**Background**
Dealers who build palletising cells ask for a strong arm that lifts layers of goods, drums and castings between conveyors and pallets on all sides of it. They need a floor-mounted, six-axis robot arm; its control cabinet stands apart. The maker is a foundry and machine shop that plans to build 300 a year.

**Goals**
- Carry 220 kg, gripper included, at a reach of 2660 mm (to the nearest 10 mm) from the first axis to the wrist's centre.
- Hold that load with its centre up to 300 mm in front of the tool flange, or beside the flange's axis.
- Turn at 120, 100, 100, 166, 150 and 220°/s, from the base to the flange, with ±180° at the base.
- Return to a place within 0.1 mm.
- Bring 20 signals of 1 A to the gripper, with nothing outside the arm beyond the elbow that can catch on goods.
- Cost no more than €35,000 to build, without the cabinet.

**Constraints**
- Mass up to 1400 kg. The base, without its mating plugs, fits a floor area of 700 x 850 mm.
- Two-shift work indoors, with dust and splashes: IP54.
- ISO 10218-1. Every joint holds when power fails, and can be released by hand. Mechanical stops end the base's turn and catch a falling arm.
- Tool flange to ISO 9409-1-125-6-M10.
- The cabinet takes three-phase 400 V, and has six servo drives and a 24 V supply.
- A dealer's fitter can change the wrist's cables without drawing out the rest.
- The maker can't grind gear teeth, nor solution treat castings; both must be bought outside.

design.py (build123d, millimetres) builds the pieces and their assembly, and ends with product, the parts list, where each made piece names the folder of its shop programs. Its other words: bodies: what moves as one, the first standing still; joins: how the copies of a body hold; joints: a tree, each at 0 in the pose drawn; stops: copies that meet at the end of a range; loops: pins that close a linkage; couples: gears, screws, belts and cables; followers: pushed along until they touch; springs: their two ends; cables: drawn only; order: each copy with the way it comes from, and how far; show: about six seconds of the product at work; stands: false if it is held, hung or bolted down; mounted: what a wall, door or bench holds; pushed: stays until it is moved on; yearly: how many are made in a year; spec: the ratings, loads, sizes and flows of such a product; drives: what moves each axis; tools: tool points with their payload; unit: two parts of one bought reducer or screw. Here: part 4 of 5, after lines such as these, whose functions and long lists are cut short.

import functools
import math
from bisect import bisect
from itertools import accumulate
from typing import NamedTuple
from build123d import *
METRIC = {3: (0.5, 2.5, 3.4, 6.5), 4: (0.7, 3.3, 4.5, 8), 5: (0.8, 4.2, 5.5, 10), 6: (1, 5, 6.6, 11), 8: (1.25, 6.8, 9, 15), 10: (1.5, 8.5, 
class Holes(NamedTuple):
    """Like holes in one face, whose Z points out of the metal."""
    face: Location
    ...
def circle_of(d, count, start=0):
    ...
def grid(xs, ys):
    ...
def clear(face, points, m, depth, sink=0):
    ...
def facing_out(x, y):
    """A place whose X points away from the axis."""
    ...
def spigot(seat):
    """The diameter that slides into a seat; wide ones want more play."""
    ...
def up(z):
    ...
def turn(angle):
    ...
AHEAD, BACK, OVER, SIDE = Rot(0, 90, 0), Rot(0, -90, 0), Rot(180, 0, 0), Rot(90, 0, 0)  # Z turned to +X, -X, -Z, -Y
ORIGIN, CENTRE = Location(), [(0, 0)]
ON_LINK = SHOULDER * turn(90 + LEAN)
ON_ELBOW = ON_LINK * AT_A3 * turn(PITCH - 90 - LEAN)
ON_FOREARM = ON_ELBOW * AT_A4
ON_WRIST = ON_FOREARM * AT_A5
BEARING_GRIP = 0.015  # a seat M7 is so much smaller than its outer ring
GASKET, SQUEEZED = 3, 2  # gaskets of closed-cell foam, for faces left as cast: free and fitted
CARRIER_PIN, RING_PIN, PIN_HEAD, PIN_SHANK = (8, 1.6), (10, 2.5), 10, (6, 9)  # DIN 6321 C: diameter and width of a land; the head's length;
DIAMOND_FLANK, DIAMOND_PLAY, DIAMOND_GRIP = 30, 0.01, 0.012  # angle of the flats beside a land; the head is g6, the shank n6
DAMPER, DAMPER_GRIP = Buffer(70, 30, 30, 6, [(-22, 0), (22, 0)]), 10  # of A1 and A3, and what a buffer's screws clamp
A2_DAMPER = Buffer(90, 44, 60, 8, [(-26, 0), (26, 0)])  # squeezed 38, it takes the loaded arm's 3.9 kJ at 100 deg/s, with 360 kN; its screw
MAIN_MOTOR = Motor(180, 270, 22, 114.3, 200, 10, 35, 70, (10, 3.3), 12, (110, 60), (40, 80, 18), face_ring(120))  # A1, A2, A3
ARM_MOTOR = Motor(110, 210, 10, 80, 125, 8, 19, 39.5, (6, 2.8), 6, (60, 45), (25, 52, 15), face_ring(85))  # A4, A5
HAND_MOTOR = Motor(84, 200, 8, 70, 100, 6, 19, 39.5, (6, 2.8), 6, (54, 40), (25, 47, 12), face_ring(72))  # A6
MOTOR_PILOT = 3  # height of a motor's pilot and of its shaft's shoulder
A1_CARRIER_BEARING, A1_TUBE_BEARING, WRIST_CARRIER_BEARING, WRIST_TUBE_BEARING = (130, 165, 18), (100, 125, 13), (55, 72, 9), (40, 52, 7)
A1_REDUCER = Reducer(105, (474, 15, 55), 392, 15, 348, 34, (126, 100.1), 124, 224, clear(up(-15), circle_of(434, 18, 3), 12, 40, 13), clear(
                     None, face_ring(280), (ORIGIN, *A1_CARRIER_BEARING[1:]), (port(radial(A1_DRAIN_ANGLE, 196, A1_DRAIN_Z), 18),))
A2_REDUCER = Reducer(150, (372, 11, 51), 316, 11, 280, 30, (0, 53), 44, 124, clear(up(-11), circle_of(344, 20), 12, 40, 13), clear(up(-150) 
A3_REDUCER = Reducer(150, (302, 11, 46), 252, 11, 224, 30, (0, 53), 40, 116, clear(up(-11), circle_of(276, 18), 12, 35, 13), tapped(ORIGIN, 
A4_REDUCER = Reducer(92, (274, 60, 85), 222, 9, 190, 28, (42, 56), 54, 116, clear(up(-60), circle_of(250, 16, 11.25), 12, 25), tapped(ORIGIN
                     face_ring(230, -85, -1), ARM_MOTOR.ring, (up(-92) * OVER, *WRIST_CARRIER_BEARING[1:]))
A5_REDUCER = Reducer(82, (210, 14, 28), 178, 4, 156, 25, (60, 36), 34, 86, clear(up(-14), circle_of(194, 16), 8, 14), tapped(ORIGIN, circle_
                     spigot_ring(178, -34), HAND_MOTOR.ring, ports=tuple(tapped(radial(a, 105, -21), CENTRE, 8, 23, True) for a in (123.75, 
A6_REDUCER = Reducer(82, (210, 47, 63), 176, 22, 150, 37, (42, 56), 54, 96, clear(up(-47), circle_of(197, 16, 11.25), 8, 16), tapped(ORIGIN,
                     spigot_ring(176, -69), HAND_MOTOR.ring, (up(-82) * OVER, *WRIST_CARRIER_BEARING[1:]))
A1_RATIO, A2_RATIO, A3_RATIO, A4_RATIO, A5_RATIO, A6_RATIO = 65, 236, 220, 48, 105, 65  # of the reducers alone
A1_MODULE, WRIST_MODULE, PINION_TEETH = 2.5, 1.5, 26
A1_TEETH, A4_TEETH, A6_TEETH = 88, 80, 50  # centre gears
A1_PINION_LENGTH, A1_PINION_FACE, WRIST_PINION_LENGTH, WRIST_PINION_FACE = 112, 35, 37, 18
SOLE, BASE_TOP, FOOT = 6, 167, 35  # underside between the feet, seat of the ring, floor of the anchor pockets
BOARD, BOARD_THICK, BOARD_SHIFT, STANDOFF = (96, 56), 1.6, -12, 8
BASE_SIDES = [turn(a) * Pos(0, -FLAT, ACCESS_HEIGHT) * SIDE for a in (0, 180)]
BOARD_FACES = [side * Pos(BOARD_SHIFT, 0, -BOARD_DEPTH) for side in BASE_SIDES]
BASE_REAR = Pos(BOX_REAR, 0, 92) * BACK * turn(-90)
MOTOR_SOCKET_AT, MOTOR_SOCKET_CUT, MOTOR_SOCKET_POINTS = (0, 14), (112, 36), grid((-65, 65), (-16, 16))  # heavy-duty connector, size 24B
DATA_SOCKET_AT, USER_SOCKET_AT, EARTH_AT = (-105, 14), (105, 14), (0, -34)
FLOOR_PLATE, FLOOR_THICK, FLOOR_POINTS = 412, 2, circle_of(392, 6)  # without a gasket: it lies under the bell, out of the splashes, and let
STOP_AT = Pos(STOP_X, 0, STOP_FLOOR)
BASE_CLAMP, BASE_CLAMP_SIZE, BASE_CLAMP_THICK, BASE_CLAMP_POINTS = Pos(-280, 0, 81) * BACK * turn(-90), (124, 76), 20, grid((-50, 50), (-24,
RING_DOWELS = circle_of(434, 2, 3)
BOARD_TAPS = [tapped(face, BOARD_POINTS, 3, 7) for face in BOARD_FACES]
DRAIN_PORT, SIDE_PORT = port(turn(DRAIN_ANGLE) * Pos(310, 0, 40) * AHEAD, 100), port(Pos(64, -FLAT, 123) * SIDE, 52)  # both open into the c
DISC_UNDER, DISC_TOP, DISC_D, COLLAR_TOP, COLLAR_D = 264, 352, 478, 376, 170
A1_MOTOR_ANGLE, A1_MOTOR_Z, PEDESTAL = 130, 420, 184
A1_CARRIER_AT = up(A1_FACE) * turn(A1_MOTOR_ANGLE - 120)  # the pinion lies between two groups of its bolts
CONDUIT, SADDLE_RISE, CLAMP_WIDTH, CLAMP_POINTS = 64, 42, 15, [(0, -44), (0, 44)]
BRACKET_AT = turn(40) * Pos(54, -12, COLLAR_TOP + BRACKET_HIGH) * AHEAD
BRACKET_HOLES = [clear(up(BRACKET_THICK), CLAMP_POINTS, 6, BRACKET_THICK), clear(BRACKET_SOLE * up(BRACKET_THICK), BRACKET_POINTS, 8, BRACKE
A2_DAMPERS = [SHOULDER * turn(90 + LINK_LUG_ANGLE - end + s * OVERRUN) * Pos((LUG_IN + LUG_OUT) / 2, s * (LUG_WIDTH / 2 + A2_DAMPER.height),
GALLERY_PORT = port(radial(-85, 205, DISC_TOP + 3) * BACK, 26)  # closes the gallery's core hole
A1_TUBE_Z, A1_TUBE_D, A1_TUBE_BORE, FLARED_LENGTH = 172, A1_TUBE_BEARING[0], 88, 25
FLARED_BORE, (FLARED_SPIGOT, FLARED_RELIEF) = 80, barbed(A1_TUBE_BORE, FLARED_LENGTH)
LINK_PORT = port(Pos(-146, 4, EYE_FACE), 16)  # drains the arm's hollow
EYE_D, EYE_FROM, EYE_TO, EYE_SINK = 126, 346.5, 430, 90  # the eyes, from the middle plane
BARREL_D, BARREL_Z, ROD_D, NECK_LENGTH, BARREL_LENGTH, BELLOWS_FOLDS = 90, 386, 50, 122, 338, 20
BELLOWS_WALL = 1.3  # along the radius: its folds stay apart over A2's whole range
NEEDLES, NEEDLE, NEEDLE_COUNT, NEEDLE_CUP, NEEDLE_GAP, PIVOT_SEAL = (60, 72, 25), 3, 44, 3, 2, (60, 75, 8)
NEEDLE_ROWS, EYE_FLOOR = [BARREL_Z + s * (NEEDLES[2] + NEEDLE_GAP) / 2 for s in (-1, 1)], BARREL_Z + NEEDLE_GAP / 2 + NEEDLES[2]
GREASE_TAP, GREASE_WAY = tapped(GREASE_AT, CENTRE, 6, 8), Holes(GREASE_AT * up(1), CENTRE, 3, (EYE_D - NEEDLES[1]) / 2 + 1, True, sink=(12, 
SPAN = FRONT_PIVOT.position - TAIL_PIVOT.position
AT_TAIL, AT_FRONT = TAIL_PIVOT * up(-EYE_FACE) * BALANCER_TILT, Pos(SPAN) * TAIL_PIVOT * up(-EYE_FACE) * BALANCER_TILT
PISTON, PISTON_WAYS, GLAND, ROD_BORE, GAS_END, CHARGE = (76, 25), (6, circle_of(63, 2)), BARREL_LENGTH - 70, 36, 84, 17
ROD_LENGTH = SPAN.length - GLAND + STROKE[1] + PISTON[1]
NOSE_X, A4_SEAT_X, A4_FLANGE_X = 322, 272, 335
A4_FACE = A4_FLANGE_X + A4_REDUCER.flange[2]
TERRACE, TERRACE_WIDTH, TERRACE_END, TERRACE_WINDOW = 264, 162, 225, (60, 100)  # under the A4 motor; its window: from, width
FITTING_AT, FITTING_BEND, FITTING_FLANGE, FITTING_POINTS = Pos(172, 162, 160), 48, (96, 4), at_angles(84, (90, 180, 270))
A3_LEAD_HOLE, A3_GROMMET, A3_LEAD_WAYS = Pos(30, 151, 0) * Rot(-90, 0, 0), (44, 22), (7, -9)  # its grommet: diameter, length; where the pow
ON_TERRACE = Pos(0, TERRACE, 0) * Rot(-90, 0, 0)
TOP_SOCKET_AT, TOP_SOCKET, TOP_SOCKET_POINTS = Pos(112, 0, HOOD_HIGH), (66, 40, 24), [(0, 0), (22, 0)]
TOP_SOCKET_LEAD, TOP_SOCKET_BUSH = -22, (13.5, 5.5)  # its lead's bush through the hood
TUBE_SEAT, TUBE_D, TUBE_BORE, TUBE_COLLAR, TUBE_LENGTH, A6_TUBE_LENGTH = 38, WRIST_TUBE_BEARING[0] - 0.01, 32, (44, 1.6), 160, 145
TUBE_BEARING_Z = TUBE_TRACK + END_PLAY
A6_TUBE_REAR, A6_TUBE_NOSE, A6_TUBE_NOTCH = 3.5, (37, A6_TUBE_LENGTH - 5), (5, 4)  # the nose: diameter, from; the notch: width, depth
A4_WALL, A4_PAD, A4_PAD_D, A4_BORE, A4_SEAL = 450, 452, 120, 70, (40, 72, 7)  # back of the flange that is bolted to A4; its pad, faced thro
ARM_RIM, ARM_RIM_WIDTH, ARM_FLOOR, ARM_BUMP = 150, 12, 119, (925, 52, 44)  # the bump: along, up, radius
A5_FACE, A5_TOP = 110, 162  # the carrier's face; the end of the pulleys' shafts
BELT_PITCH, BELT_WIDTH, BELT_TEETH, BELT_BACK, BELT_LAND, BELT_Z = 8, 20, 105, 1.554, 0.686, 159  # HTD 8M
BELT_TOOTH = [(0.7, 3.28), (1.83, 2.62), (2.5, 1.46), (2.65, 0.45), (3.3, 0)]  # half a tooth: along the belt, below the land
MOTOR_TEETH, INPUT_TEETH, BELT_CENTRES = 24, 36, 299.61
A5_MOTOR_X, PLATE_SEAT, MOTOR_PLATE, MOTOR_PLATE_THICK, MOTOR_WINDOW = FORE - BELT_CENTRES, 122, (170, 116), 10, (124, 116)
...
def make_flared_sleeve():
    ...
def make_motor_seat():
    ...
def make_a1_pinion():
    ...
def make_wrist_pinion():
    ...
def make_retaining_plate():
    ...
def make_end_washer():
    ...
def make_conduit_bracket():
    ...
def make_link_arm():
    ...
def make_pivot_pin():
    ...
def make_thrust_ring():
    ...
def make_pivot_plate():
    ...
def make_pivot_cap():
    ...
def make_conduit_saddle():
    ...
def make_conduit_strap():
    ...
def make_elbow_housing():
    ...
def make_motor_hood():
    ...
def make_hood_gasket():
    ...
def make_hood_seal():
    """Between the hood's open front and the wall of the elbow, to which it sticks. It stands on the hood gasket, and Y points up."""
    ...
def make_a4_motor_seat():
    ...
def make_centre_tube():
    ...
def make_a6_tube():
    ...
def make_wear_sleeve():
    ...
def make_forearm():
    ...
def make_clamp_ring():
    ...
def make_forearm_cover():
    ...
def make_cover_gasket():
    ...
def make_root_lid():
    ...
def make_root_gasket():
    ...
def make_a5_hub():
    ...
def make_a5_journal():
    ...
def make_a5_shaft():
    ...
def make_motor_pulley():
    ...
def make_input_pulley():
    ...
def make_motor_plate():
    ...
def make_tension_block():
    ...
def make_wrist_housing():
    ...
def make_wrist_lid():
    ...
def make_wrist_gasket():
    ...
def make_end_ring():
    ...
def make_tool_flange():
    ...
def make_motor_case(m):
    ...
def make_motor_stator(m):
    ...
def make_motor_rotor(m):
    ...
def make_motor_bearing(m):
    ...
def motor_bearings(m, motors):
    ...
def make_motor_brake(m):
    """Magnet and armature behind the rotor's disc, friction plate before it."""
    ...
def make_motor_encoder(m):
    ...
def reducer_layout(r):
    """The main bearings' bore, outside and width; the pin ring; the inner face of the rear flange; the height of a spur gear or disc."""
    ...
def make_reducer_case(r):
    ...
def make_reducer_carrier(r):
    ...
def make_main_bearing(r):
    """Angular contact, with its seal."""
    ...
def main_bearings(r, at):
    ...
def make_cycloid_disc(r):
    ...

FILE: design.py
def cycloid_discs(r, at):
    _, _, _, _, back, step = reducer_layout(r)
    return [at * up(back + 0.5 + k * step) for k in range(2)]


def make_crankshaft(r):
    _, _, _, _, back, step = reducer_layout(r)
    journal, gear, foot = 0.2 * r.cranks, r.cranks - r.sun - 0.4, -r.cheek - step + 1
    return make_turned([(0, back), (journal, back), (journal, foot), (gear, foot), (gear, -r.cheek - 1), (journal, -r.cheek - 1), (journal, -r.cheek), (0, -r.cheek)])


def crankshafts(r, at):
    return [at * Pos(x, y) for x, y in circle_of(r.cranks, 3)]


def bearing_shoulder(bearing, inner):
    """The diameter of a shoulder that touches one ring only."""
    return bearing[0] + round((0.25 if inner else 0.6) * (bearing[1] - bearing[0]))


def make_a1_centre_gear():
    r, (low, high), (journal, _, width), (_, seat, deep) = A1_REDUCER, A1_WHEEL, A1_CARRIER_BEARING, A1_TUBE_BEARING
    hub, relief = bearing_shoulder(A1_CARRIER_BEARING, True), bearing_shoulder(A1_TUBE_BEARING, False)
    with BuildPart() as gear:
        end = reducer_layout(r)[4] + 1
        revolve(half_section([(A1_GEAR_BORE, end), (r.sun, end), (r.sun, -width), (journal + 0.01, -width, 0.5), (journal + 0.01, 0), (hub, 0), (hub, low), (A1_GEAR_BORE, low)]), Axis.Z)
        extrude(gear_outline(A1_MODULE, A1_TEETH, low) - Face(Wire.make_circle(A1_GEAR_BORE / 2, Plane.XY.offset(low))), high - low, dir=(0, 0, 1))
        drill(Holes(up(high), CENTRE, relief, deep + 1, sink=(seat - BEARING_GRIP, deep)))
    return gear.part


def make_wrist_centre_gear(r, teeth, tube_at):
    """It lies round the centre tube, whose rear end is at z = tube_at."""
    low, bore, (journal, _, width), (_, seat, deep) = tube_at + TUBE_BEARING_Z, WRIST_TUBE_BEARING[0] + 2, WRIST_CARRIER_BEARING, WRIST_TUBE_BEARING
    hub, relief, end = bearing_shoulder(WRIST_CARRIER_BEARING, True), bearing_shoulder(WRIST_TUBE_BEARING, False), -r.cheek - 1
    with BuildPart() as gear:
        revolve(half_section([(bore, low + 1), (hub, low + 1), (hub, -r.length), (journal + 0.01, -r.length), (journal + 0.01, width - r.length), (r.sun, width - r.length), (r.sun, end, 0.5), (bore, end)]), Axis.Z)
        extrude(gear_outline(WRIST_MODULE, teeth, low) - Face(Wire.make_circle(bore / 2, Plane.XY.offset(low))), WRIST_PINION_FACE, dir=(0, 0, 1))
        drill(Holes(up(low) * OVER, CENTRE, relief, deep + 1, sink=(seat - BEARING_GRIP, deep)))
    return gear.part


def make_input_gear(r):
    """A2 and A3: it is keyed on the motor's shaft, and carries the shaft seal."""
    hub, deep = INPUT_SEAL[0], MAIN_MOTOR.reach - MOTOR_PILOT + 1
    with BuildPart() as gear:
        revolve(half_section([(MAIN_MOTOR.shaft, 0, 1), (hub, 0, 1), (hub, INPUT_HUB_LENGTH, 2), (r.sun, INPUT_HUB_LENGTH), (r.sun, INPUT_GEAR_LENGTH, 1), (METRIC[12][3], INPUT_GEAR_LENGTH), (METRIC[12][3], INPUT_SCREW_SEAT), (METRIC[12][2], INPUT_SCREW_SEAT),
                              (METRIC[12][2], deep), (MAIN_MOTOR.shaft, deep)]), Axis.Z)
        keyway(MAIN_MOTOR, 0, deep)
    return gear.part


def make_a5_cover():
    r, race = A5_REDUCER, reducer_layout(A5_REDUCER)[1]
    return make_turned([(0, -r.length - 2), (spigot(r.body), -r.length - 2, 0.5), (spigot(r.body), 2 - r.length), (race, 2 - r.length), (race, -r.length - 0.2), (0, -r.length - 0.2)])


def make_a5_input_gear():
    low, floor, (_, _, hole, sink) = A5_FACE - A5_REDUCER.length + 0.5, SHAFT_FROM - 0.5, METRIC[6]
    with BuildPart() as gear:
        revolve(half_section([(sink, low), (A5_REDUCER.sun, low, 1), (A5_REDUCER.sun, SHAFT_COLLAR, 1), (ARM_MOTOR.shaft, SHAFT_COLLAR, 0.5), (ARM_MOTOR.shaft, floor), (hole, floor), (hole, GEAR_SCREW_Z), (sink, GEAR_SCREW_Z)]), Axis.Z)
        keyway(ARM_MOTOR, floor, SHAFT_COLLAR)
    return gear.part


# ================================================================ bought: counterbalance
def balancer_eye():
    (_, seal, width), bore = PIVOT_SEAL, NEEDLES[1]
    return turned([(seal, EYE_FROM, 0.5), (EYE_D, EYE_FROM, 3), (EYE_D, EYE_TO, 1), (EYE_SINK, EYE_TO, 1), (EYE_SINK, EYE_FLOOR), (bore, EYE_FLOOR, 1), (bore, EYE_FROM + width + 0.5, 0.5), (seal, EYE_FROM + width + 0.5)])


def make_balancer_rod():
    piston, along = ROD_LENGTH - PISTON[1], up(BARREL_Z) * AHEAD
    with BuildPart() as rod:
        add(turned([(0, 50), (BARREL_D - 14, 50), (BARREL_D - 14, 74), (BARREL_D - 4, 74, 2), (BARREL_D - 4, NECK_LENGTH - 30), (BARREL_D - 8, NECK_LENGTH - 30), (BARREL_D - 8, NECK_LENGTH - 26), (BARREL_D - 4, NECK_LENGTH - 26), (BARREL_D - 4, NECK_LENGTH, 2),
                    (ROD_D, NECK_LENGTH), (ROD_D, piston), (PISTON[0], piston), (PISTON[0], ROD_LENGTH), (ROD_BORE, ROD_LENGTH), (ROD_BORE, GAS_END), (0, GAS_END)], along))
        add(balancer_eye())
        drill(Holes(along * up(ROD_LENGTH), PISTON_WAYS[1], PISTON_WAYS[0], PISTON[1], True), GREASE_WAY, GREASE_TAP)
    return rod.part


def make_balancer_barrel():
    with BuildPart() as barrel:
        add(turned([(0, 50), (BARREL_D - 14, 50), (BARREL_D - 14, 74), (BARREL_D, 74, 2), (BARREL_D, 106), (BARREL_D - 2, 106), (BARREL_D - 2, 111), (BARREL_D, 111), (BARREL_D, BARREL_LENGTH, 2), (ROD_D + 0.08, BARREL_LENGTH), (ROD_D + 0.08, GLAND),
                    (PISTON[0] + 0.08, GLAND), (PISTON[0] + 0.08, GAS_END), (0, GAS_END)], up(BARREL_Z) * BACK))
        add(Pos(-CHARGING_VALVE[2], 0, BARREL_Z) * SIDE * hexagon(CHARGING_VALVE[0], BARREL_D / 2 - 3, CHARGING_VALVE[1]))
        add(balancer_eye())
        drill(GREASE_WAY, GREASE_TAP)
    return barrel.part


def make_grease_nipple():
    thread, length, flats, head = NIPPLE
    with BuildPart() as nipple:
        revolve(half_section([(0, -length), (thread, -length, 0.6), (thread, 0), (0, 0)]), Axis.Z)
        add(hexagon(flats, 0, head))
        add(turned([(0, head - 1.5), (2, head - 1.5), (5, head), (0, head)]), mode=Mode.SUBTRACT)
    return nipple.part


def make_bellows():
    length = SPAN.length - BARREL_LENGTH - NECK_LENGTH
    folds = [(BARREL_D - 2 - 12 * (k % 2 == 0), k * length / (2 * BELLOWS_FOLDS)) for k in range(2 * BELLOWS_FOLDS + 1)]
    return make_turned(folds + [(d - 2 * BELLOWS_WALL, z) for d, z in folds[::-1]])


def make_needle_cup():
    bore, outside, width = NEEDLES
    with BuildPart() as cup:
        Cylinder(outside / 2, width)
        chamfer(cup.edges().filter_by(GeomType.CIRCLE), 0.6)
        Cylinder(outside / 2 - NEEDLE_CUP, width - 2 * NEEDLE_CUP, mode=Mode.SUBTRACT)
        Cylinder(bore / 2 + 0.2 * NEEDLE, width, mode=Mode.SUBTRACT)
    return cup.part


def make_needles():
    middle, room = (NEEDLES[0] + NEEDLE) / 2, NEEDLES[2] - 2 * NEEDLE_CUP
    with BuildPart() as needles:
        Cylinder(middle + 0.25 * NEEDLE, room - 0.2)  # cage
        Cylinder(middle - 0.2 * NEEDLE, room, mode=Mode.SUBTRACT)
        with PolarLocations(middle, NEEDLE_COUNT):
            Cylinder(NEEDLE / 2 - 0.01, room - 0.4 * NEEDLE - 0.6)
    return needles.part


# ================================================================ bought: standard parts
def hexagon(flats, z0, z1):
    return Solid.extrude(Face(Wire.make_polygon([(x, y, z0) for x, y in circle_of(flats / math.cos(math.pi / 6), 6)])), (0, 0, z1 - z0))


@functools.cache
def make_screw(m, length, standard):
    with BuildPart() as screw:
        revolve(half_section([(0, -length), (m, -length, 0.6), (m, 0), (0, 0)]), Axis.Z)
        if standard == "ISO4017":
            add(hexagon(HEXAGONS[m][0], 0, HEXAGONS[m][1]))
        elif standard == "ISO4026":
            add(hexagon(m / 2, -0.39 * length, 0), mode=Mode.SUBTRACT)
        elif standard == "ISO7380":
            head, high, key = BUTTON_HEADS[m]
            revolve(half_section([(0, 0), (head, 0), (head, 0.4), (head - 1, 1.1), (head - 3, 2.1), (key + 0.8, high), (0, high)]), Axis.Z)
            add(hexagon(key, high - 1.6, high), mode=Mode.SUBTRACT)
        else:
            head, key = SOCKET_HEADS[m]
            revolve(half_section([(0, 0), (head, 0), (head, m, 0.1 * m), (0, m)]), Axis.Z)
            add(hexagon(key, 0.45 * m, m), mode=Mode.SUBTRACT)
    return screw.part


def make_nut(m):
    with BuildPart() as nut:
        add(hexagon(HEXAGONS[m][0], 0, HEXAGONS[m][2]))
        Hole(radius=m / 2)
    return nut.part


def make_plug():
    thread, length, collar, high, key = PLUG
    with BuildPart() as plug:
        revolve(half_section([(0, -length), (thread, -length, 1), (thread, -2.25), (thread - 2.4, -2.25), (thread - 2.4, 0), (collar, 0), (collar, high, 0.5), (0, high)]), Axis.Z)
        add(hexagon(key, high - 7.5, high), mode=Mode.SUBTRACT)
    return plug.part


def make_oil_plug():
    """DIN 906: it seals in its thread, which tapers 1:16."""
    (thread, _, _, _, key), length = PLUG, OIL_PLUG_LENGTH
    with BuildPart() as plug:
        revolve(half_section([(0, -length), (thread, -length, 0.9), (thread, 0, 0.9), (0, 0)]), Axis.Z)  # drawn as the port squeezes it
        add(hexagon(key, -length / 2, 0), mode=Mode.SUBTRACT)
    return plug.part


def make_washer():
    return make_turned([(WASHER[0], 0), (WASHER[1], 0), (WASHER[1], WASHER[2]), (WASHER[0], WASHER[2])])


def make_dowel(d, length):
    return make_turned([(0, 0), (d, 0, 1), (d, length, 1), (0, length)])


def make_diamond_pin(d, land):
    """The shank lies below z = 0; the head's lands look along Y."""
    head, shank, length = d - DIAMOND_PLAY, PIN_SHANK[0] + DIAMOND_GRIP, PIN_SHANK[1]
    tip = math.sqrt(head ** 2 - land ** 2) / 2 + land / 2 / math.tan(math.radians(DIAMOND_FLANK))
    waist = tip * math.tan(math.radians(DIAMOND_FLANK))
    with BuildPart() as pin:
        revolve(half_section([(0, 0), (head, 0), (head, PIN_HEAD, 1), (0, PIN_HEAD)]), Axis.Z)
        extrude(outline([(waist, 0), (0, tip), (-waist, 0), (0, -tip)]), PIN_HEAD, mode=Mode.INTERSECT)
        revolve(half_section([(0, -length), (shank, -length, 0.5), (shank, 0), (0, 0)]), Axis.Z)
    return pin.part


def make_standoff():
    with BuildPart() as standoff:
        revolve(half_section([(0, 0), (6.49, 0, 0.44), (6.49, STANDOFF, 0.44), (3, STANDOFF), (3, STANDOFF - 6), (0, STANDOFF - 6)]), Axis.Z)
        add(turn(30) * hexagon(5.5, 0, STANDOFF), mode=Mode.INTERSECT)
        revolve(half_section([(0, -6), (3, -6, 0.3), (3, -0.75), (2.35, -0.75), (2.35, 0), (0, 0)]), Axis.Z)
    return standoff.part


def make_key():
    with BuildPart() as key:
        with BuildSketch():
            SlotOverall(KEY[2], KEY[0])
        extrude(amount=KEY[1])
    return key.part


def make_damper(b):
    with BuildPart() as damper:
        extrude(panel((b.length, b.width), 2), b.height)
        drill(clear(up(b.height), b.points, b.screw, b.height, b.height - DAMPER_GRIP))
    return damper.part


def make_shaft_seal(shaft, outside, width):
    """The air side lies on z = 0."""
    ring = [(0.93, 0), (1, 0.1), (1, 0.9), (0.93, 1), (0.72, 1), (0.72, 0.28)]
    lip = [(0.3, 0.28), (0.3, 0.56), (0.4, 0.62), (0.4, 0.72), (0.3, 0.95), (0.23, 0.95), (0, 0.72), (0.2, 0.28), (0.22, 0)]
    return make_turned([(shaft + a * (outside - shaft), b * width) for a, b in ring] + [(shaft + 2 * a * width, b * width) for a, b in lip])


@functools.cache
def make_o_ring(bore, cord):
    with BuildPart() as ring:
        Torus((bore + cord) / 2, cord / 2)
    return ring.part


def make_circlip():
    """DIN 472, sprung into its groove."""
    (thick, width, lug, gap, eye), outer = CIRCLIP, CIRCLIP_GROOVE.floor / 2
    with BuildPart() as clip:
        with BuildSketch():
            Circle(outer)
            with Locations((0, -0.2 * width)):
                Circle(outer - 0.8 * width, mode=Mode.SUBTRACT)
            with Locations((0, -outer)):
                Rectangle(gap + 4 * eye, 2 * lug)
                Rectangle(gap, 3 * lug, mode=Mode.SUBTRACT)
            Circle(outer, mode=Mode.INTERSECT)
            with Locations(*grid((-gap / 2 - eye, gap / 2 + eye), [lug - outer - 0.8 * eye])):
                Circle(eye / 2, mode=Mode.SUBTRACT)
        extrude(amount=thick)
    return clip.part

def make_bearing_ring(bore, outside, width, inner):
    split = bore + round(0.32 * (outside - bore)) + (0 if inner else 0.1)
    track = [(split, 0), (split, 0.3 * width), (split + 0.2 * (outside - bore), width / 2), (split, 0.7 * width), (split, width)]
    return make_turned(track + [(bore if inner else outside, z, 0.3) for z in (width, 0)])


def belt_point(s, h):
    """So far along the belt, clockwise from the top of the motor pulley, and h outside its pitch line."""
    small, big, a = *(n * BELT_PITCH / (2 * math.pi) for n in (MOTOR_TEETH, INPUT_TEETH)), BELT_SLOPE
    wrap = big * (math.pi - 2 * a)
    if s < BELT_RUN:
        return (small + h) * math.sin(a) + s * math.cos(a), (small + h) * math.cos(a) - s * math.sin(a)
    if s < BELT_RUN + wrap:
        t = math.pi / 2 - a - (s - BELT_RUN) / big
        return BELT_CENTRES + (big + h) * math.cos(t), (big + h) * math.sin(t)
    if s < 2 * BELT_RUN + wrap:
        x, y = belt_point(2 * BELT_RUN + wrap - s, h)
        return x, -y
    t = a - math.pi / 2 - (s - 2 * BELT_RUN - wrap) / small
    return (small + h) * math.cos(t), (small + h) * math.sin(t)


def make_belt():
    half = [(u, -BELT_LAND - depth) for u, depth in BELT_TOOTH]
    shrink = lambda s, h: math.dist(belt_point(s - 0.5, h), belt_point(s + 0.5, h))  # round a pulley the teeth keep their width
    teeth = [belt_point(s + u / shrink(s, h), h) for s in ((k + 0.5) * BELT_PITCH for k in range(BELT_TEETH)) for u, h in [(-u, h) for u, h in half[::-1]] + half]
    (x0, y0), (x1, y1) = belt_point(0, BELT_BACK), belt_point(BELT_RUN, BELT_BACK)
    with BuildPart() as belt:
        with BuildLine() as back:
            Line((x0, y0), (x1, y1))
            ThreePointArc((x1, y1), (BELT_CENTRES + math.hypot(x1 - BELT_CENTRES, y1), 0), (x1, -y1))
            Line((x1, -y1), (x0, -y0))
            ThreePointArc((x0, -y0), (-math.hypot(x0, y0), 0), (x0, y0))
        extrude(Face(back.wire(), [Wire.make_polygon(teeth)]), BELT_WIDTH / 2, dir=(0, 0, 1), both=True)
    return belt.part


# ================================================================ bought: sockets and fittings
def make_motor_socket():
    flange, thick, hood, high = MOTOR_SOCKET
    with BuildPart() as socket:
        extrude(panel(flange, 5), thick)
        extrude(panel(hood, 5), high)
        extrude(panel((MOTOR_SOCKET_CUT[0] - 2, MOTOR_SOCKET_CUT[1] - 2), 3), -20)
        extrude(panel((hood[0] - 8, hood[1] - 8), 3, up(high)), -14, mode=Mode.SUBTRACT)
        drill(clear(up(thick), MOTOR_SOCKET_POINTS, 4, thick))
    return socket.part


def make_round_socket():
    thread, length, flats, collar, barrel, high = ROUND_SOCKET
    with BuildPart() as socket:
        revolve(half_section([(0, -length), (thread, -length, 1), (thread, 0), (barrel, 0), (barrel, high, 1), (barrel - 5, high), (barrel - 5, high - 10), (0, high - 10)]), Axis.Z)
        add(hexagon(flats, 0, collar))
    return socket.part


def make_earth_stud():
    with BuildPart() as stud:
        revolve(half_section([(0, -16), (8, -16, 0.6), (8, 24, 0.6), (0, 24)]), Axis.Z)
        add(hexagon(13, 0, 6))
    return stud.part


def make_top_socket():
    with BuildPart() as socket:
        extrude(panel(TOP_SOCKET[:2], 8), TOP_SOCKET[2], taper=6)
        fillet(socket.edges().group_by(Axis.Z)[-1], 4)
        add(tube(0, TOP_SOCKET_BUSH[0], -TOP_SOCKET_BUSH[1], 0, Pos(TOP_SOCKET_LEAD, 0)))
        drill(clear(up(TOP_SOCKET[2]), TOP_SOCKET_POINTS, 4, TOP_SOCKET[2], TOP_SOCKET[2] - TOP_SOCKET_SEAT))
    return socket.part


def make_tool_socket():
    flange, thick, barrel, length = TOOL_SOCKET
    return make_turned([(0, SLIP_RING_REAR + 6), (SLIP_RING[2], SLIP_RING_REAR + 6), (SLIP_RING[2], -length), (barrel, -length, 1), (barrel, 0), (flange, 0), (flange, thick, 0.5), (barrel, thick), (barrel, 2 * thick, 0.5), (barrel - 4, 2 * thick), (barrel - 4, -6), (0, -6)],
                       clear(up(thick), TOOL_SOCKET_POINTS, 3, thick))


def make_slip_ring():
    """The stator round the socket's rotor. Its tab reaches past the socket into the notch of the A6 tube."""
    (d, length, rotor), rear, (width, depth) = SLIP_RING, SLIP_RING_REAR, A6_TUBE_NOTCH
    front, inside, half, end = rear + length, TOOL_SOCKET[2] / 2 + 0.4, width / 2 - 0.1, A6_MOTOR_X + A6_TUBE_LENGTH - TOOL_SOCKET_Z - 0.5
    with BuildPart() as stator:
        revolve(half_section([(0, rear), (d, rear, 1), (d, front), (rotor + 0.1, front), (rotor + 0.1, rear + 5.9), (0, rear + 5.9)]), Axis.Z)
        add([block(inside, inside + 1, -half, half, front - 1, end), block(inside, A6_TUBE_NOSE[0] / 2 - 0.5, -half, half, end - depth + 1, end)])
    return stator.part


def make_eared_block(length, bore=0):
    _, width, high = WRIST_CONNECTOR
    with BuildPart() as eared:
        extrude(panel((length, width), 4), high)
        extrude(panel(CONNECTOR_EARS[:2], 4), CONNECTOR_EARS[2])
        drill(clear(up(CONNECTOR_EARS[2]), CONNECTOR_EAR_POINTS, 5, CONNECTOR_EARS[2]))
        if bore:
            add(tube(0, bore, -length, length, up(high / 2) * AHEAD), mode=Mode.SUBTRACT)
    return eared.part


def make_wrist_connector():
    """Both halves, mated and latched."""
    return make_eared_block(WRIST_CONNECTOR[0])


def make_lead_clamp():
    return make_eared_block(*LEAD_CLAMP)


def make_earth_lug():
    ring, thick, barrel, end = EARTH_LUG
    with BuildPart() as lug:
        extrude(drop(ring / 2, barrel / 3, end - barrel), thick)
        add(tube(0, barrel, end - 10, end, up(barrel / 2 + 0.2) * AHEAD))
        drill(Holes(up(thick), CENTRE, 6.4, thick, True))
    return lug.part


def make_a3_grommet():
    """It is slit for the two leads of the A3 motor, and drawn as squeezed."""
    d, length = A3_GROMMET
    with BuildPart() as grommet:
        with BuildSketch():
            Circle(d / 2 + 0.5)
            for x, (way, _, _) in zip(A3_LEAD_WAYS, BUNDLE["A3"]):
                with Locations((x, 0)):
                    Circle(way / 2, mode=Mode.SUBTRACT)
                    Rectangle(0.5, d, align=(Align.CENTER, Align.MAX), mode=Mode.SUBTRACT)
        extrude(amount=length / 2, both=True)
    return grommet.part


def make_lead_block(outside, width, leads):
    """A slit block with a way for each lead, drawn as squeezed."""
    _, u, v = min(leads, key=lambda lead: lead[2] - lead[0] / 2)
    with BuildPart() as block:
        with BuildSketch():
            Circle(outside / 2)
            with Locations((-u, v)):
                Rectangle(0.5, outside, align=(Align.CENTER, Align.MAX), mode=Mode.SUBTRACT)
            for d, u, v in leads:
                with Locations((-u, v)):
                    Circle(d / 2, mode=Mode.SUBTRACT)
        extrude(amount=width)
    return block.part


def make_base_clamp():
    """Both halves, shut."""
    return make_plate(BASE_CLAMP_SIZE, 6, BASE_CLAMP_THICK, clear(up(BASE_CLAMP_THICK), BASE_CLAMP_POINTS, 6, BASE_CLAMP_THICK), Face(Wire.make_circle(CLAMP_BORE / 2)))


def make_conduit_fitting():
    """A flanged elbow; its outlet points to +X."""
    bend = Axis((FITTING_BEND, 0, FITTING_FLANGE[1]), (0, 1, 0))
    with BuildPart() as fitting:
        revolve(half_section([(CONDUIT + 1, 0), (FITTING_FLANGE[0], 0), (FITTING_FLANGE[0], FITTING_FLANGE[1], 1), (CONDUIT + 1, FITTING_FLANGE[1])]), Axis.Z)
        with BuildSketch(Plane.XY.offset(FITTING_FLANGE[1])):
            Circle(CONDUIT / 2 + 3.5)
            Circle(CONDUIT / 2 + 0.5, mode=Mode.SUBTRACT)
        revolve(axis=bend, revolution_arc=90)
        drill(clear(up(FITTING_FLANGE[1]), FITTING_POINTS, 5, FITTING_FLANGE[1]))
    return fitting.part


def make_fitting_band():
    return make_turned([(CLAMP_BORE, 0), (CONDUIT + 11, 0, 1), (CONDUIT + 11, CLAMP_WIDTH, 1), (CLAMP_BORE, CLAMP_WIDTH)])


# ================================================================ assembly
def screws(name):
    m, length, places, standard = SCREWS[name]
    return [at * make_screw(m, length, standard) for at in places]


def o_rings(name):
    ring, places = O_RINGS[name]
    return [at * up(ring.z) * make_o_ring(ring.bore, ring.cord) for at in places]


if __name__ == "__main__":
    standoff, access_plate, access_gasket, round_socket = make_standoff(), make_access_plate(), make_access_gasket(), make_round_socket()
    carrier_pin, damper, plug, key, flared_sleeve, wear_sleeve = make_diamond_pin(*CARRIER_PIN), make_damper(DAMPER), make_plug(), make_key(), make_flared_sleeve(), make_wear_sleeve()
    motor_seat, oil_plug, washer, input_seal = make_motor_seat(), make_oil_plug(), make_washer(), make_shaft_seal(*INPUT_SEAL)
    pivot_pin, pivot_cap, needle_cup, needles, pivot_plate = make_pivot_pin(), make_pivot_cap(), make_needle_cup(), make_needles(), make_pivot_plate()
    thrust_ring, pivot_seal, earth_lug = make_thrust_ring(), make_shaft_seal(*PIVOT_SEAL), make_earth_lug()
    saddle, strap, cover, cover_gasket = make_conduit_saddle(), make_conduit_strap(), make_forearm_cover(), make_cover_gasket()
    wrist_pinion, end_washer, nut, a2_damper, grease_nipple = make_wrist_pinion(), make_end_washer(), make_nut(6), make_damper(A2_DAMPER), make_grease_nipple()
    assembly = Compound(children=[
        ORIGIN * make_base(),  # Base-1
        ORIGIN * make_a1_ring(),  # A1 ring-1
        Pos(*RING_DOWELS[0], BASE_TOP - DOWEL[1] / 2) * make_dowel(*DOWEL),  # Dowel-1
        up(BASE_TOP) * facing_out(*RING_DOWELS[1]) * make_diamond_pin(*RING_PIN),  # Ring diamond pin-1
        up(SOLE - FLOOR_THICK) * make_floor_plate(),  # Floor plate-1
        *[at * standoff for at in [place for taps in BOARD_TAPS for place in taps.places()]],  # Standoff
        BOARD_FACES[0] * up(STANDOFF) * make_brake_release_board(),  # Brake release board-1
        BOARD_FACES[1] * up(STANDOFF) * make_encoder_board(),  # Encoder board-1
        *[at * access_gasket for at in BASE_SIDES],  # Access gasket
        *[at * access_plate for at in ACCESS_PLATES],  # Access plate
        BASE_REAR * make_connector_gasket(),  # Connector gasket-1
        CONNECTOR_AT * make_connector_plate(),  # Connector plate-1
        ON_CONNECTOR * Pos(*MOTOR_SOCKET_AT) * make_motor_socket(),  # Motor socket-1
        ON_CONNECTOR * Pos(*DATA_SOCKET_AT) * round_socket,  # Data socket-1
        ON_CONNECTOR * Pos(*USER_SOCKET_AT) * round_socket,  # User socket-1
        ON_CONNECTOR * Pos(*EARTH_AT) * make_earth_stud(),  # Earth stud-1
        CONNECTOR_AT * Pos(*EARTH_AT) * OVER * make_nut(8),  # Earth nut-1
        STOP_AT * up(0.1) * make_stop_lever(),  # Stop lever-1
        STOP_AT * make_stop_pin(),  # Stop pin-1
        *[at * earth_lug for at in EARTH_LUGS],  # Earth lug
        *[at * damper for at in DAMPERS["Damper"]],  # Damper
        *[at * a2_damper for at in A2_DAMPERS],  # A2 damper
        *[at * carrier_pin for at in CARRIER_PINS],  # Carrier diamond pin
        *[at * plug for at in [DRAIN_PORT.face, SIDE_PORT.face]],  # Base plug
        ON_LINK * LINK_PORT.face * plug,  # Link plug-1
        GALLERY_PORT.face * plug,  # Turret plug-1
        *[at * oil_plug for at in OIL_PLUGS],  # Oil plug
        ORIGIN * make_turret(),  # Turret-1
        up(A1_TUBE_Z) * make_a1_tube(),  # A1 tube-1
        *[at * flared_sleeve for at in [up(COLLAR_TOP), up(A1_TUBE_Z) * OVER]],  # Flared sleeve
        up(HARNESS_COLLAR[0]) * make_lead_block(FLARED_BORE + 1, HARNESS_COLLAR[1] - HARNESS_COLLAR[0], ALL_LEADS),  # Harness collar-1
        BASE_CLAMP * make_base_clamp(),  # Base clamp-1
        GROMMET_AT * make_lead_block(CLAMP_BORE, BASE_CLAMP_THICK, ALL_LEADS),  # Harness grommet-1
        A1_PINION_AT * make_a1_pinion(),  # A1 pinion-1
        RETAINER_AT * make_retaining_plate(),  # Retaining plate-1
        *[at * motor_seat for at in MOTOR_SEATS],  # Motor seat
        *[at * input_seal for at in [seat * up(3) for seat in MOTOR_SEATS]],  # Input seal
        ON_LINK * make_link_arm(),  # Link arm-1
        AT_TAIL * make_balancer_rod(),  # Counterbalance rod-1
        AT_FRONT * make_balancer_barrel(),  # Counterbalance barrel-1
        AT_TAIL * Pos(NECK_LENGTH, 0, BARREL_Z) * AHEAD * make_bellows(),  # Bellows-1
        *[at * pivot_pin for at in PIVOTS],  # Pivot pin
        *[at * thrust_ring for at in PIVOTS],  # Thrust ring
        *[at * pivot_seal for at in PIVOT_SEALS],  # Pivot seal
        *[at * grease_nipple for at in GREASE_NIPPLES],  # Grease nipple
        *[at * pivot_plate for at in PIVOT_PLATES],  # Pivot plate
        *[at * needle_cup for at in NEEDLE_PLACES],  # Needle bearing cup
        *[at * needles for at in NEEDLE_PLACES],  # Needle bearing needles
        *[at * pivot_cap for at in PIVOT_CAPS],  # Pivot cap
        BRACKET_AT * make_conduit_bracket(),  # Conduit bracket-1
        *[at * saddle for at in [clamp * turn(90) * SIDE * up(-CLAMP_WIDTH / 2) for clamp in CLAMPS]],  # Conduit saddle
        *[at * strap for at in STRAPS],  # Conduit strap
        *[at * nut for at in BRACKET_HOLES[0].heads(BRACKET_AT)],  # Clamp nut
        ON_ELBOW * make_elbow_housing(),  # Elbow housing-1
        ON_ELBOW * A3_LEAD_HOLE * make_a3_grommet(),  # A3 grommet-1
        ON_ELBOW * ON_TERRACE * make_hood_gasket(),  # Hood gasket-1
        ON_ELBOW * Pos(TERRACE_END, TERRACE + GASKET, 0) * BACK * make_hood_seal(),  # Hood seal-1
        HOOD_AT * make_motor_hood(),  # Motor hood-1
        HOOD_AT * TOP_SOCKET_AT * make_top_socket(),  # Top socket-1
        ON_ELBOW * FITTING_AT * make_conduit_fitting(),  # Conduit fitting-1
        ON_ELBOW * FITTING_AT * Pos(FITTING_BEND, 0, FITTING_BEND + FITTING_FLANGE[1]) * AHEAD * make_fitting_band(),  # Fitting band-1
        A4_SEAT_AT * make_a4_motor_seat(),  # A4 motor seat-1
        A4_SEAT_AT * make_centre_tube(),  # Centre tube-1
        A6_TUBE_AT * make_a6_tube(),  # A6 tube-1
        *[at * wear_sleeve for at in SLEEVES],  # Wear sleeve
        A4_AT * up(A4_SEAL[2] + 1) * OVER * make_shaft_seal(*A4_SEAL),  # A4 seal-1
        A6_AT * up(TUBE_SEAL[2] + 1) * OVER * make_shaft_seal(*TUBE_SEAL),  # Tube seal-1
        *[at * wrist_pinion for at in PINIONS],  # Wrist pinion
        *[at * end_washer for at in END_WASHERS],  # End washer
        ON_FOREARM * make_forearm(),  # Forearm-1
        ON_FOREARM * FOREARM_PAD.face * make_clamp_ring(),  # Clamp ring-1
        ON_FOREARM * WRIST_CONNECTOR_AT * make_wrist_connector(),  # Wrist connector-1
        ON_FOREARM * LEAD_CLAMP_AT * make_lead_clamp(),  # Lead clamp-1
        LEAD_GROMMET_AT * make_lead_block(*LEAD_CLAMP[::-1], WRIST_LEADS),  # Lead grommet-1
        *[at * cover_gasket for at in [side * up(ARM_RIM) for side in COVERS]],  # Cover gasket
        *[at * cover for at in COVERS],  # Forearm cover
        ON_FOREARM * ON_ROOT * make_root_gasket(),  # Root gasket-1
        ROOT_LID_AT * make_root_lid(),  # Root lid-1
        ON_FOREARM * A5_MOTOR_AT * make_motor_plate(),  # Motor plate-1
        *[at * washer for at in PLATE_TAPS.heads(ON_FOREARM, lift=MOTOR_PLATE_THICK)],  # Motor plate washer
        ON_FOREARM * TENSION_AT * make_tension_block(),  # Tension block-1
        ON_FOREARM * TENSION_AT * TENSION_TAP.face * nut,  # Lock nut-1
        MOTOR_PULLEY_AT * make_motor_pulley(),  # Motor pulley-1
        A5_INPUT_AT * make_input_pulley(),  # Input pulley-1
        ON_FOREARM * Pos(A5_MOTOR_X, 0, BELT_Z) * make_belt(),  # Belt-1
        ON_WRIST * make_a5_hub(),  # A5 hub-1
        ON_WRIST * OVER * make_a5_journal(),  # A5 journal-1
        A5_INPUT_AT * make_a5_shaft(),  # A5 shaft-1
        *[at * key for at in [A5_INPUT_AT * Pos(ARM_MOTOR.shaft / 2 - KEY_SEAT, 0, z) * AHEAD for z in KEY_PLACES]],  # Key
        ON_WRIST * up(A5_FACE + 4) * OVER * make_shaft_seal(*A5_SEAL),  # A5 seal-1
        ON_WRIST * up(A5_BEARING_Z) * make_bearing_ring(*A5_BEARING, inner=True),  # A5 bearing inner ring-1
        ON_WRIST * up(A5_BEARING_Z) * make_bearing_ring(*A5_BEARING, inner=False),  # A5 bearing outer ring-1
        ON_WRIST * up(A5_BEARING_TOP) * make_circlip(),  # Circlip-1
        ON_WRIST * OVER * up(FAR_BEARING_Z) * make_bearing_ring(*FAR_BEARING, inner=True),  # Journal bearing inner ring-1
        ON_WRIST * OVER * up(FAR_BEARING_Z) * make_bearing_ring(*FAR_BEARING, inner=False),  # Journal bearing outer ring-1
        ON_WRIST * make_wrist_housing(),  # Wrist housing-1
        ON_WRIST * ON_POD * make_wrist_gasket(),  # Wrist gasket-1
        WRIST_LID_AT * make_wrist_lid(),  # Wrist lid-1
        ALONG_A6 * make_end_ring(),  # End ring-1
        ALONG_A6 * up(RING_TO - 0.5) * OVER * make_shaft_seal(*FLANGE_SEAL),  # Flange seal-1
        ALONG_A6 * make_tool_flange(),  # Tool flange-1
        ALONG_A6 * up(TOOL_SOCKET_Z) * make_tool_socket(),  # Tool socket-1
        ALONG_A6 * up(TOOL_SOCKET_Z) * make_slip_ring(),  # Slip ring-1

        *[at * make_motor_case(MAIN_MOTOR) for at in MAIN_MOTORS],  # Main motor case
        *[at * make_motor_stator(MAIN_MOTOR) for at in MAIN_MOTORS],  # Main motor stator
        *[at * make_motor_rotor(MAIN_MOTOR) for at in MAIN_MOTORS],  # Main motor rotor
        *[at * make_motor_brake(MAIN_MOTOR) for at in MAIN_MOTORS],  # Main motor brake
        *[at * make_motor_encoder(MAIN_MOTOR) for at in MAIN_MOTORS],  # Main motor encoder
        *[at * make_motor_bearing(MAIN_MOTOR) for at in motor_bearings(MAIN_MOTOR, MAIN_MOTORS)],  # Main motor bearing
        *[at * make_motor_case(ARM_MOTOR) for at in ARM_MOTORS],  # Arm motor case
        *[at * make_motor_stator(ARM_MOTOR) for at in ARM_MOTORS],  # Arm motor stator
        *[at * make_motor_rotor(ARM_MOTOR) for at in [ARM_MOTORS[0], A5_ROTOR_AT]],  # Arm motor rotor
        *[at * make_motor_brake(ARM_MOTOR) for at in ARM_MOTORS],  # Arm motor brake
        *[at * make_motor_encoder(ARM_MOTOR) for at in ARM_MOTORS],  # Arm motor encoder
        *[at * make_motor_bearing(ARM_MOTOR) for at in motor_bearings(ARM_MOTOR, ARM_MOTORS)],  # Arm motor bearing
        *[at * make_motor_case(HAND_MOTOR) for at in [HAND_MOTOR_PLACE]],  # Hand motor case
        *[at * make_motor_stator(HAND_MOTOR) for at in [HAND_MOTOR_PLACE]],  # Hand motor stator
        *[at * make_motor_rotor(HAND_MOTOR) for at in [A6_ROTOR_AT]],  # Hand motor rotor
        *[at * make_motor_brake(HAND_MOTOR) for at in [HAND_MOTOR_PLACE]],  # Hand motor brake
        *[at * make_motor_encoder(HAND_MOTOR) for at in [HAND_MOTOR_PLACE]],  # Hand motor encoder
        *[at * make_motor_bearing(HAND_MOTOR) for at in motor_bearings(HAND_MOTOR, [HAND_MOTOR_PLACE])],  # Hand motor bearing

        A1_AT * make_reducer_case(A1_REDUCER),  # A1 reducer case-1
        A1_CARRIER_AT * make_reducer_carrier(A1_REDUCER),  # A1 reducer carrier-1
        *[at * make_main_bearing(A1_REDUCER) for at in main_bearings(A1_REDUCER, A1_AT)],  # A1 reducer bearing

        *[at * make_cycloid_disc(A1_REDUCER) for at in cycloid_discs(A1_REDUCER, A1_CARRIER_AT)],  # A1 reducer disc
        *[at * make_crankshaft(A1_REDUCER) for at in crankshafts(A1_REDUCER, A1_CARRIER_AT)],  # A1 reducer crankshaft
        A1_AT * turn(A1_MOTOR_ANGLE) * make_a1_centre_gear(),  # A1 input gear-1
        A2_AT * make_reducer_case(A2_REDUCER),  # A2 reducer case-1
        A2_LINK_AT * make_reducer_carrier(A2_REDUCER),  # A2 reducer carrier-1
        *[at * make_main_bearing(A2_REDUCER) for at in main_bearings(A2_REDUCER, A2_AT)],  # A2 reducer bearing
        *[at * make_cycloid_disc(A2_REDUCER) for at in cycloid_discs(A2_REDUCER, A2_LINK_AT)],  # A2 reducer disc
        *[at * make_crankshaft(A2_REDUCER) for at in crankshafts(A2_REDUCER, A2_LINK_AT)],  # A2 reducer crankshaft
        INPUT_GEARS[0] * make_input_gear(A2_REDUCER),  # A2 input gear-1
        A3_AT * make_reducer_case(A3_REDUCER),  # A3 reducer case-1
        A3_CARRIER_AT * make_reducer_carrier(A3_REDUCER),  # A3 reducer carrier-1
        *[at * make_main_bearing(A3_REDUCER) for at in main_bearings(A3_REDUCER, A3_AT)],  # A3 reducer bearing
        *[at * make_cycloid_disc(A3_REDUCER) for at in cycloid_discs(A3_REDUCER, A3_CARRIER_AT)],  # A3 reducer disc
        *[at * make_crankshaft(A3_REDUCER) for at in crankshafts(A3_REDUCER, A3_CARRIER_AT)],  # A3 reducer crankshaft
        INPUT_GEARS[1] * make_input_gear(A3_REDUCER),  # A3 input gear-1
        A4_AT * make_reducer_case(A4_REDUCER),  # A4 reducer case-1
        A4_AT * make_reducer_carrier(A4_REDUCER),  # A4 reducer carrier-1
        *[at * make_main_bearing(A4_REDUCER) for at in main_bearings(A4_REDUCER, A4_AT)],  # A4 reducer bearing
        *[at * make_cycloid_disc(A4_REDUCER) for at in cycloid_discs(A4_REDUCER, A4_AT)],  # A4 reducer disc
        *[at * make_crankshaft(A4_REDUCER) for at in crankshafts(A4_REDUCER, A4_AT)],  # A4 reducer crankshaft
        A4_AT * turn(90) * make_wrist_centre_gear(A4_REDUCER, A4_TEETH, A4_SEAT_X - A4_FACE),  # A4 input gear-1
        A5_AT * make_reducer_case(A5_REDUCER),  # A5 reducer case-1
        A5_AT * make_reducer_carrier(A5_REDUCER),  # A5 reducer carrier-1
        *[at * make_main_bearing(A5_REDUCER) for at in main_bearings(A5_REDUCER, A5_AT)],  # A5 reducer bearing
        *[at * make_cycloid_disc(A5_REDUCER) for at in cycloid_discs(A5_REDUCER, A5_AT)],  # A5 reducer disc
        *[at * make_crankshaft(A5_REDUCER) for at in crankshafts(A5_REDUCER, A5_AT)],  # A5 reducer crankshaft
        A5_INPUT_AT * make_a5_input_gear(),  # A5 input gear-1
        A5_AT * make_a5_cover(),  # A5 reducer cover-1
        A6_AT * make_reducer_case(A6_REDUCER),  # A6 reducer case-1
        A6_AT * make_reducer_carrier(A6_REDUCER),  # A6 reducer carrier-1
        *[at * make_main_bearing(A6_REDUCER) for at in main_bearings(A6_REDUCER, A6_AT)],  # A6 reducer bearing
        *[at * make_cycloid_disc(A6_REDUCER) for at in cycloid_discs(A6_REDUCER, A6_AT)],  # A6 reducer disc
        *[at * make_crankshaft(A6_REDUCER) for at in crankshafts(A6_REDUCER, A6_AT)],  # A6 reducer crankshaft
        A6_AT * turn(A6_SWING - 90) * make_wrist_centre_gear(A6_REDUCER, A6_TEETH, A6_MOTOR_X - A6_FACE),  # A6 input gear-1
        A1_GEAR_BEARINGS[0] * make_bearing_ring(*A1_CARRIER_BEARING, inner=True),  # A1 carrier bearing inner ring-1
        A1_GEAR_BEARINGS[0] * make_bearing_ring(*A1_CARRIER_BEARING, inner=False),  # A1 carrier bearing outer ring-1
        A1_GEAR_BEARINGS[1] * make_bearing_ring(*A1_TUBE_BEARING, inner=True),  # A1 tube bearing inner ring-1
        A1_GEAR_BEARINGS[1] * make_bearing_ring(*A1_TUBE_BEARING, inner=False),  # A1 tube bearing outer ring-1
        *[at * make_bearing_ring(*WRIST_CARRIER_BEARING, inner=True) for at in WRIST_CARRIER_BEARINGS],  # Wrist carrier bearing inner ring
        *[at * make_bearing_ring(*WRIST_CARRIER_BEARING, inner=False) for at in WRIST_CARRIER_BEARINGS],  # Wrist carrier bearing outer ring
        *[at * make_bearing_ring(*WRIST_TUBE_BEARING, inner=True) for at in WRIST_TUBE_BEARINGS],  # Wrist tube bearing inner ring
        *[at * make_bearing_ring(*WRIST_TUBE_BEARING, inner=False) for at in WRIST_TUBE_BEARINGS],  # Wrist tube bearing outer ring

        *o_rings("Tube O-ring"),  # Tube O-ring
        *o_rings("Seat O-ring"),  # Seat O-ring
        *o_rings("Cap O-ring"),  # Cap O-ring
        *o_rings("Main motor O-ring"),  # Main motor O-ring
        *o_rings("Arm motor O-ring"),  # Arm motor O-ring
        *o_rings("Wrist O-ring"),  # Wrist O-ring
        *o_rings("A1 carrier O-ring"),  # A1 carrier O-ring
        *o_rings("A2 carrier O-ring"),  # A2 carrier O-ring
        *o_rings("A2 case O-ring"),  # A2 case O-ring
        *o_rings("A3 case O-ring"),  # A3 case O-ring
        *o_rings("A4 case O-ring"),  # A4 case O-ring
        *o_rings("A5 case O-ring"),  # A5 case O-ring
        *o_rings("A6 case O-ring"),  # A6 case O-ring

        *screws("Ring bolt"),  # Ring bolt
        *screws("A1 case bolt"),  # A1 case bolt
        *screws("Floor screw"),  # Floor screw
        *screws("Board screw"),  # Board screw
        *screws("Access screw"),  # Access screw
        *screws("Connector screw"),  # Connector screw
        *screws("Socket screw"),  # Socket screw
        *screws("Stop screw"),  # Stop screw
        *screws("Damper screw"),  # Damper screw
        *screws("A2 damper screw"),  # A2 damper screw
        *screws("Earth screw"),  # Earth screw
        *screws("A1 carrier bolt"),  # A1 carrier bolt
        *screws("Main motor bolt"),  # Main motor bolt
        *screws("A1 pinion screw"),  # A1 pinion screw
        *screws("A2 case bolt"),  # A2 case bolt
        *screws("A2 carrier bolt"),  # A2 carrier bolt
        *screws("Seat bolt"),  # Seat bolt
        *screws("Input gear screw"),  # Input gear screw
        *screws("Pivot screw"),  # Pivot screw
        *screws("Bracket screw"),  # Bracket screw
        *screws("Clamp screw"),  # Clamp screw
        *screws("Base clamp screw"),  # Base clamp screw
        *screws("A3 case bolt"),  # A3 case bolt
        *screws("A3 carrier bolt"),  # A3 carrier bolt
        *screws("A4 case bolt"),  # A4 case bolt
        *screws("A4 short bolt"),  # A4 short bolt
        *screws("Arm motor bolt"),  # Arm motor bolt
        *screws("End screw"),  # End screw
        *screws("Elbow plug"),  # Elbow plug
        *screws("Hood screw"),  # Hood screw
        *screws("Top socket screw"),  # Top socket screw
        *screws("Fitting screw"),  # Fitting screw
        *screws("A4 carrier bolt"),  # A4 carrier bolt
        *screws("Wrist connector screw"),  # Wrist connector screw
        *screws("Lead clamp screw"),  # Lead clamp screw
        *screws("Root screw"),  # Root screw
        *screws("Hub bolt"),  # Hub bolt
        *screws("A5 carrier bolt"),  # A5 carrier bolt
        *screws("Journal bolt"),  # Journal bolt
        *screws("Motor plate screw"),  # Motor plate screw
        *screws("Tension block screw"),  # Tension block screw
        *screws("Tension bolt"),  # Tension bolt
        *screws("Cover screw"),  # Cover screw
        *screws("A5 gear screw"),  # A5 gear screw
        *screws("Wrist plug"),  # Wrist plug
        *screws("A5 case bolt"),  # A5 case bolt
        *screws("Grease plug"),  # Grease plug
        *screws("Hand motor bolt"),  # Hand motor bolt
        *screws("Wrist lid screw"),  # Wrist lid screw
        *screws("End ring bolt"),  # End ring bolt
        *screws("Flange bolt"),  # Flange bolt
        *screws("Tool socket screw"),  # Tool socket screw
    ])


# ================================================================ product
ORANGE, GREY, LIGHT_GREY, DARK_GREY = "#e8540c paint", "#7b8594 paint", "#a9afba paint", "#606167 paint"
IRON, CAST_ALUMINIUM, STEEL, ALLOY_STEEL, GEAR_STEEL, SHEET = "ductile iron", "aluminium A356", "steel C45", "alloy steel 42CrMo4", "case-hardening steel 16MnCr5", "mild steel S235"
ALUMINIUM, NBR, FOAM, ACETAL = "aluminium 6061-T6", "rubber NBR", "foam", "acetal (POM)"
MADE = {
    "Base": (IRON, GREY), "A1 ring": (IRON, GREY), "Turret": (IRON, ORANGE), "Link arm": (IRON, ORANGE), "Elbow housing": (IRON, ORANGE), "Wrist housing": (IRON, ORANGE),
    "Forearm": (CAST_ALUMINIUM, ORANGE), "Forearm cover": (CAST_ALUMINIUM, ORANGE), "Motor hood": (CAST_ALUMINIUM, "#8b8e94 paint"),
    "Floor plate": (SHEET, GREY), "Access plate": (SHEET, LIGHT_GREY), "Connector plate": (SHEET, "zinc steel"), "Root lid": (SHEET, ORANGE), "Wrist lid": (SHEET, ORANGE), "Motor plate": (SHEET, "blackened steel"),
    "Access gasket": (FOAM, "black rubber"), "Connector gasket": (FOAM, "black rubber"), "Cover gasket": (NBR, "black rubber"), "Root gasket": (FOAM, "black rubber"), "Wrist gasket": (FOAM, "black rubber"),
    "Brake release board": ("FR4", "green plastic"), "Encoder board": ("FR4", "green plastic"),
    "Stop lever": (STEEL, "blackened steel"), "Stop pin": (ALLOY_STEEL, "blackened steel"), "A1 tube": (STEEL, "bright steel"), "Centre tube": (ALLOY_STEEL, "bright steel"), "Flared sleeve": (ACETAL, "black plastic"), "Wear sleeve": (ACETAL, "black plastic"),
    "Motor seat": (STEEL, "blackened steel"), "A4 motor seat": (ALUMINIUM, "aluminium"), "A1 pinion": (GEAR_STEEL, "bright steel"), "Wrist pinion": (GEAR_STEEL, "bright steel"), "Retaining plate": (SHEET, "blackened steel"), "End washer": (SHEET, "blackened steel"),
    "Pivot pin": (GEAR_STEEL, "bright steel"), "Pivot cap": (ACETAL, "#77777c plastic"), "Conduit saddle": (ALUMINIUM, "aluminium"), "Conduit strap": ("stainless steel 304", "stainless steel"),
    "A5 hub": (STEEL, "blackened steel"), "A5 journal": (STEEL, "blackened steel"), "A5 shaft": (ALLOY_STEEL, "bright steel"), "Motor pulley": (STEEL, "blackened steel"), "Input pulley": (STEEL, "blackened steel"), "Tension block": (STEEL, "blackened steel"),
    "End ring": (STEEL, "zinc steel"), "Tool flange": (ALLOY_STEEL, "blackened steel"),
    "A6 tube": (ALLOY_STEEL, "bright steel"), "Clamp ring": (STEEL, "zinc steel"), "Thrust ring": (ACETAL, "#77777c plastic"), "Pivot plate": (SHEET, "blackened steel"), "Conduit bracket": (SHEET, "zinc steel"),
    "Hood gasket": (FOAM, "black rubber"), "Hood seal": (FOAM, "black rubber"),
}
# bought parts that show, and are painted with the arm
PAINTED = {"A1 reducer case": GREY, **dict.fromkeys(["A2 reducer case", "A2 reducer carrier", "A3 reducer case", "A3 reducer carrier", "A5 reducer case", "A2 case bolt", "A3 case bolt", "A3 carrier bolt", "A5 case bolt", "Cover screw"], ORANGE)}
# Motors and reducers have the sizes of their class. Through gearing of about 80 %, each motor's stall torque gives its drive's rating.
# name of each motor, and grams of its case, stator, rotor, brake, encoder and each bearing
MOTORS = {
    "Main motor": (MAIN_MOTOR, "AC servo motor 400 V 5.5 kW, 35 N m at stall, 105 N m peak, up to 4500 rpm, 180 frame, with oil seal, 24 V brake and absolute encoder", (6000, 9500, 7200, 4500, 500, 370)),
    "Arm motor": (ARM_MOTOR, "AC servo motor 400 V 3 kW, 12 N m at stall, 36 N m peak, up to 4500 rpm, 110 frame, with oil seal, 24 V brake and absolute encoder", (2100, 2200, 1750, 1150, 150, 130)),
    "Hand motor": (HAND_MOTOR, "AC servo motor 400 V 2 kW, 7.6 N m at stall, 22 N m peak, up to 5000 rpm, 84 frame, with oil seal, 24 V brake and absolute encoder", (1450, 1250, 1200, 620, 120, 80)),
}
# name of each reducer, and grams of its case, carrier, each bearing, disc and crankshaft, and its input gear
REDUCERS = {
    "A1": (A1_REDUCER, f"hollow cycloidal reducer 4900 N m, {A1_RATIO}:1, with centre gear", (28300, 45500, 1600, 5600, 1300, 11000)),
    "A2": (A2_REDUCER, f"cycloidal reducer 7000 N m, {A2_RATIO}:1, with input gear", (20900, 44200, 1510, 6800, 1380, 1270)),
    "A3": (A3_REDUCER, f"cycloidal reducer 4900 N m, {A3_RATIO}:1, with input gear", (12900, 27800, 990, 4900, 1230, 1120)),
    "A4": (A4_REDUCER, f"hollow cycloidal reducer 1470 N m, {A4_RATIO}:1, with centre gear", (8100, 12700, 600, 1680, 370, 2280)),
    "A5": (A5_REDUCER, f"cycloidal reducer 1400 N m, {A5_RATIO}:1, with input gear", (3900, 7600, 330, 900, 190, 350)),
    "A6": (A6_REDUCER, f"hollow cycloidal reducer 780 N m, {A6_RATIO}:1, with centre gear", (3280, 7800, 320, 590, 130, 1140)),
}
MOTOR_PARTS, REDUCER_PARTS = ("case", "stator", "rotor", "brake", "encoder", "bearing"), ("reducer case", "reducer carrier", "reducer bearing", "reducer disc", "reducer crankshaft", "input gear")


def xyz(v):
    return [round(c, 4) for c in (v.position if isinstance(v, Location) else v)]


def way(frame):
    return xyz(frame.z_axis.direction)


def thread(d, pitch, start, end, male=True):
    return {"male": male, "d": d, "pitch": pitch, "from": xyz(start), "to": xyz(end)}


def threads_of(holes):
    return [thread(holes.d, holes.pitch, at, at * up(-holes.depth), False) for at in holes.places() if holes.pitch]


def bought(name, material, finish, grams, threads=None, **more):
    return {"bought": name, "material": material, "finish": finish, "grams": grams, **({"threads": threads} if threads else {}), **more}


def seal(sizes, grams):
    return bought("rotary shaft seal {} x {} x {}, type A, nbr".format(*sizes), "rubber", "black rubber", grams)


def copies(name, *numbers):
    """These copies of a piece; of screws, all if none is named."""
    return [f"{name}-{n}" for n in numbers or range(1, len(SCREWS[name].places) + 1 if name in SCREWS else 2)]


def each(*names):
    return [copy for name in names for copy in ([name] if name[-1].isdigit() else copies(name))]


def share(name, k, of):
    """The screws of the k-th of so many like joints."""
    every = copies(name)
    return every[(k - 1) * len(every) // of:k * len(every) // of]


def motor(name, k, rotor=False):
    return [f"{name} {part}-{k}" for part in MOTOR_PARTS[:-1] if rotor or part != "rotor"] + copies(f"{name} bearing", 2 * k - 1, 2 * k)


def case(axis):
    return [f"{axis} reducer case-1", *copies(f"{axis} reducer bearing", 1, 2)]


def carrier(axis):
    return [f"{axis} reducer carrier-1", *copies(f"{axis} reducer disc", 1, 2), *copies(f"{axis} reducer crankshaft", 1, 2, 3)]


def clamp(k):
    return [f"Conduit saddle-{k}", f"Conduit strap-{k}", *share("Clamp screw", k, 3)]


def buffer(name, k):
    return [f"{name}-{k}", *share(f"{name} screw", k, len(DAMPERS[name]))]


def rings(name, k=1):
    """The inner and the outer ring of a centre gear's bearing."""
    return [f"{name} bearing {ring} ring-{k}" for ring in ("inner", "outer")]


def hinge(name, on, moves, frame, limits=None, **more):
    return {"name": name, "type": "hinge", "on": on, "moves": moves, "at": xyz(frame), "axis": way(frame), **({"range": limits} if limits else {}), **more}


def put(what, frame, travel):
    """From the side that the frame's Z points to."""
    return {"put": each(*what) if isinstance(what, tuple) else each(what) if isinstance(what, str) and what[0] != "@" else [what] if isinstance(what, str) else what, "from": way(frame), "travel": travel}
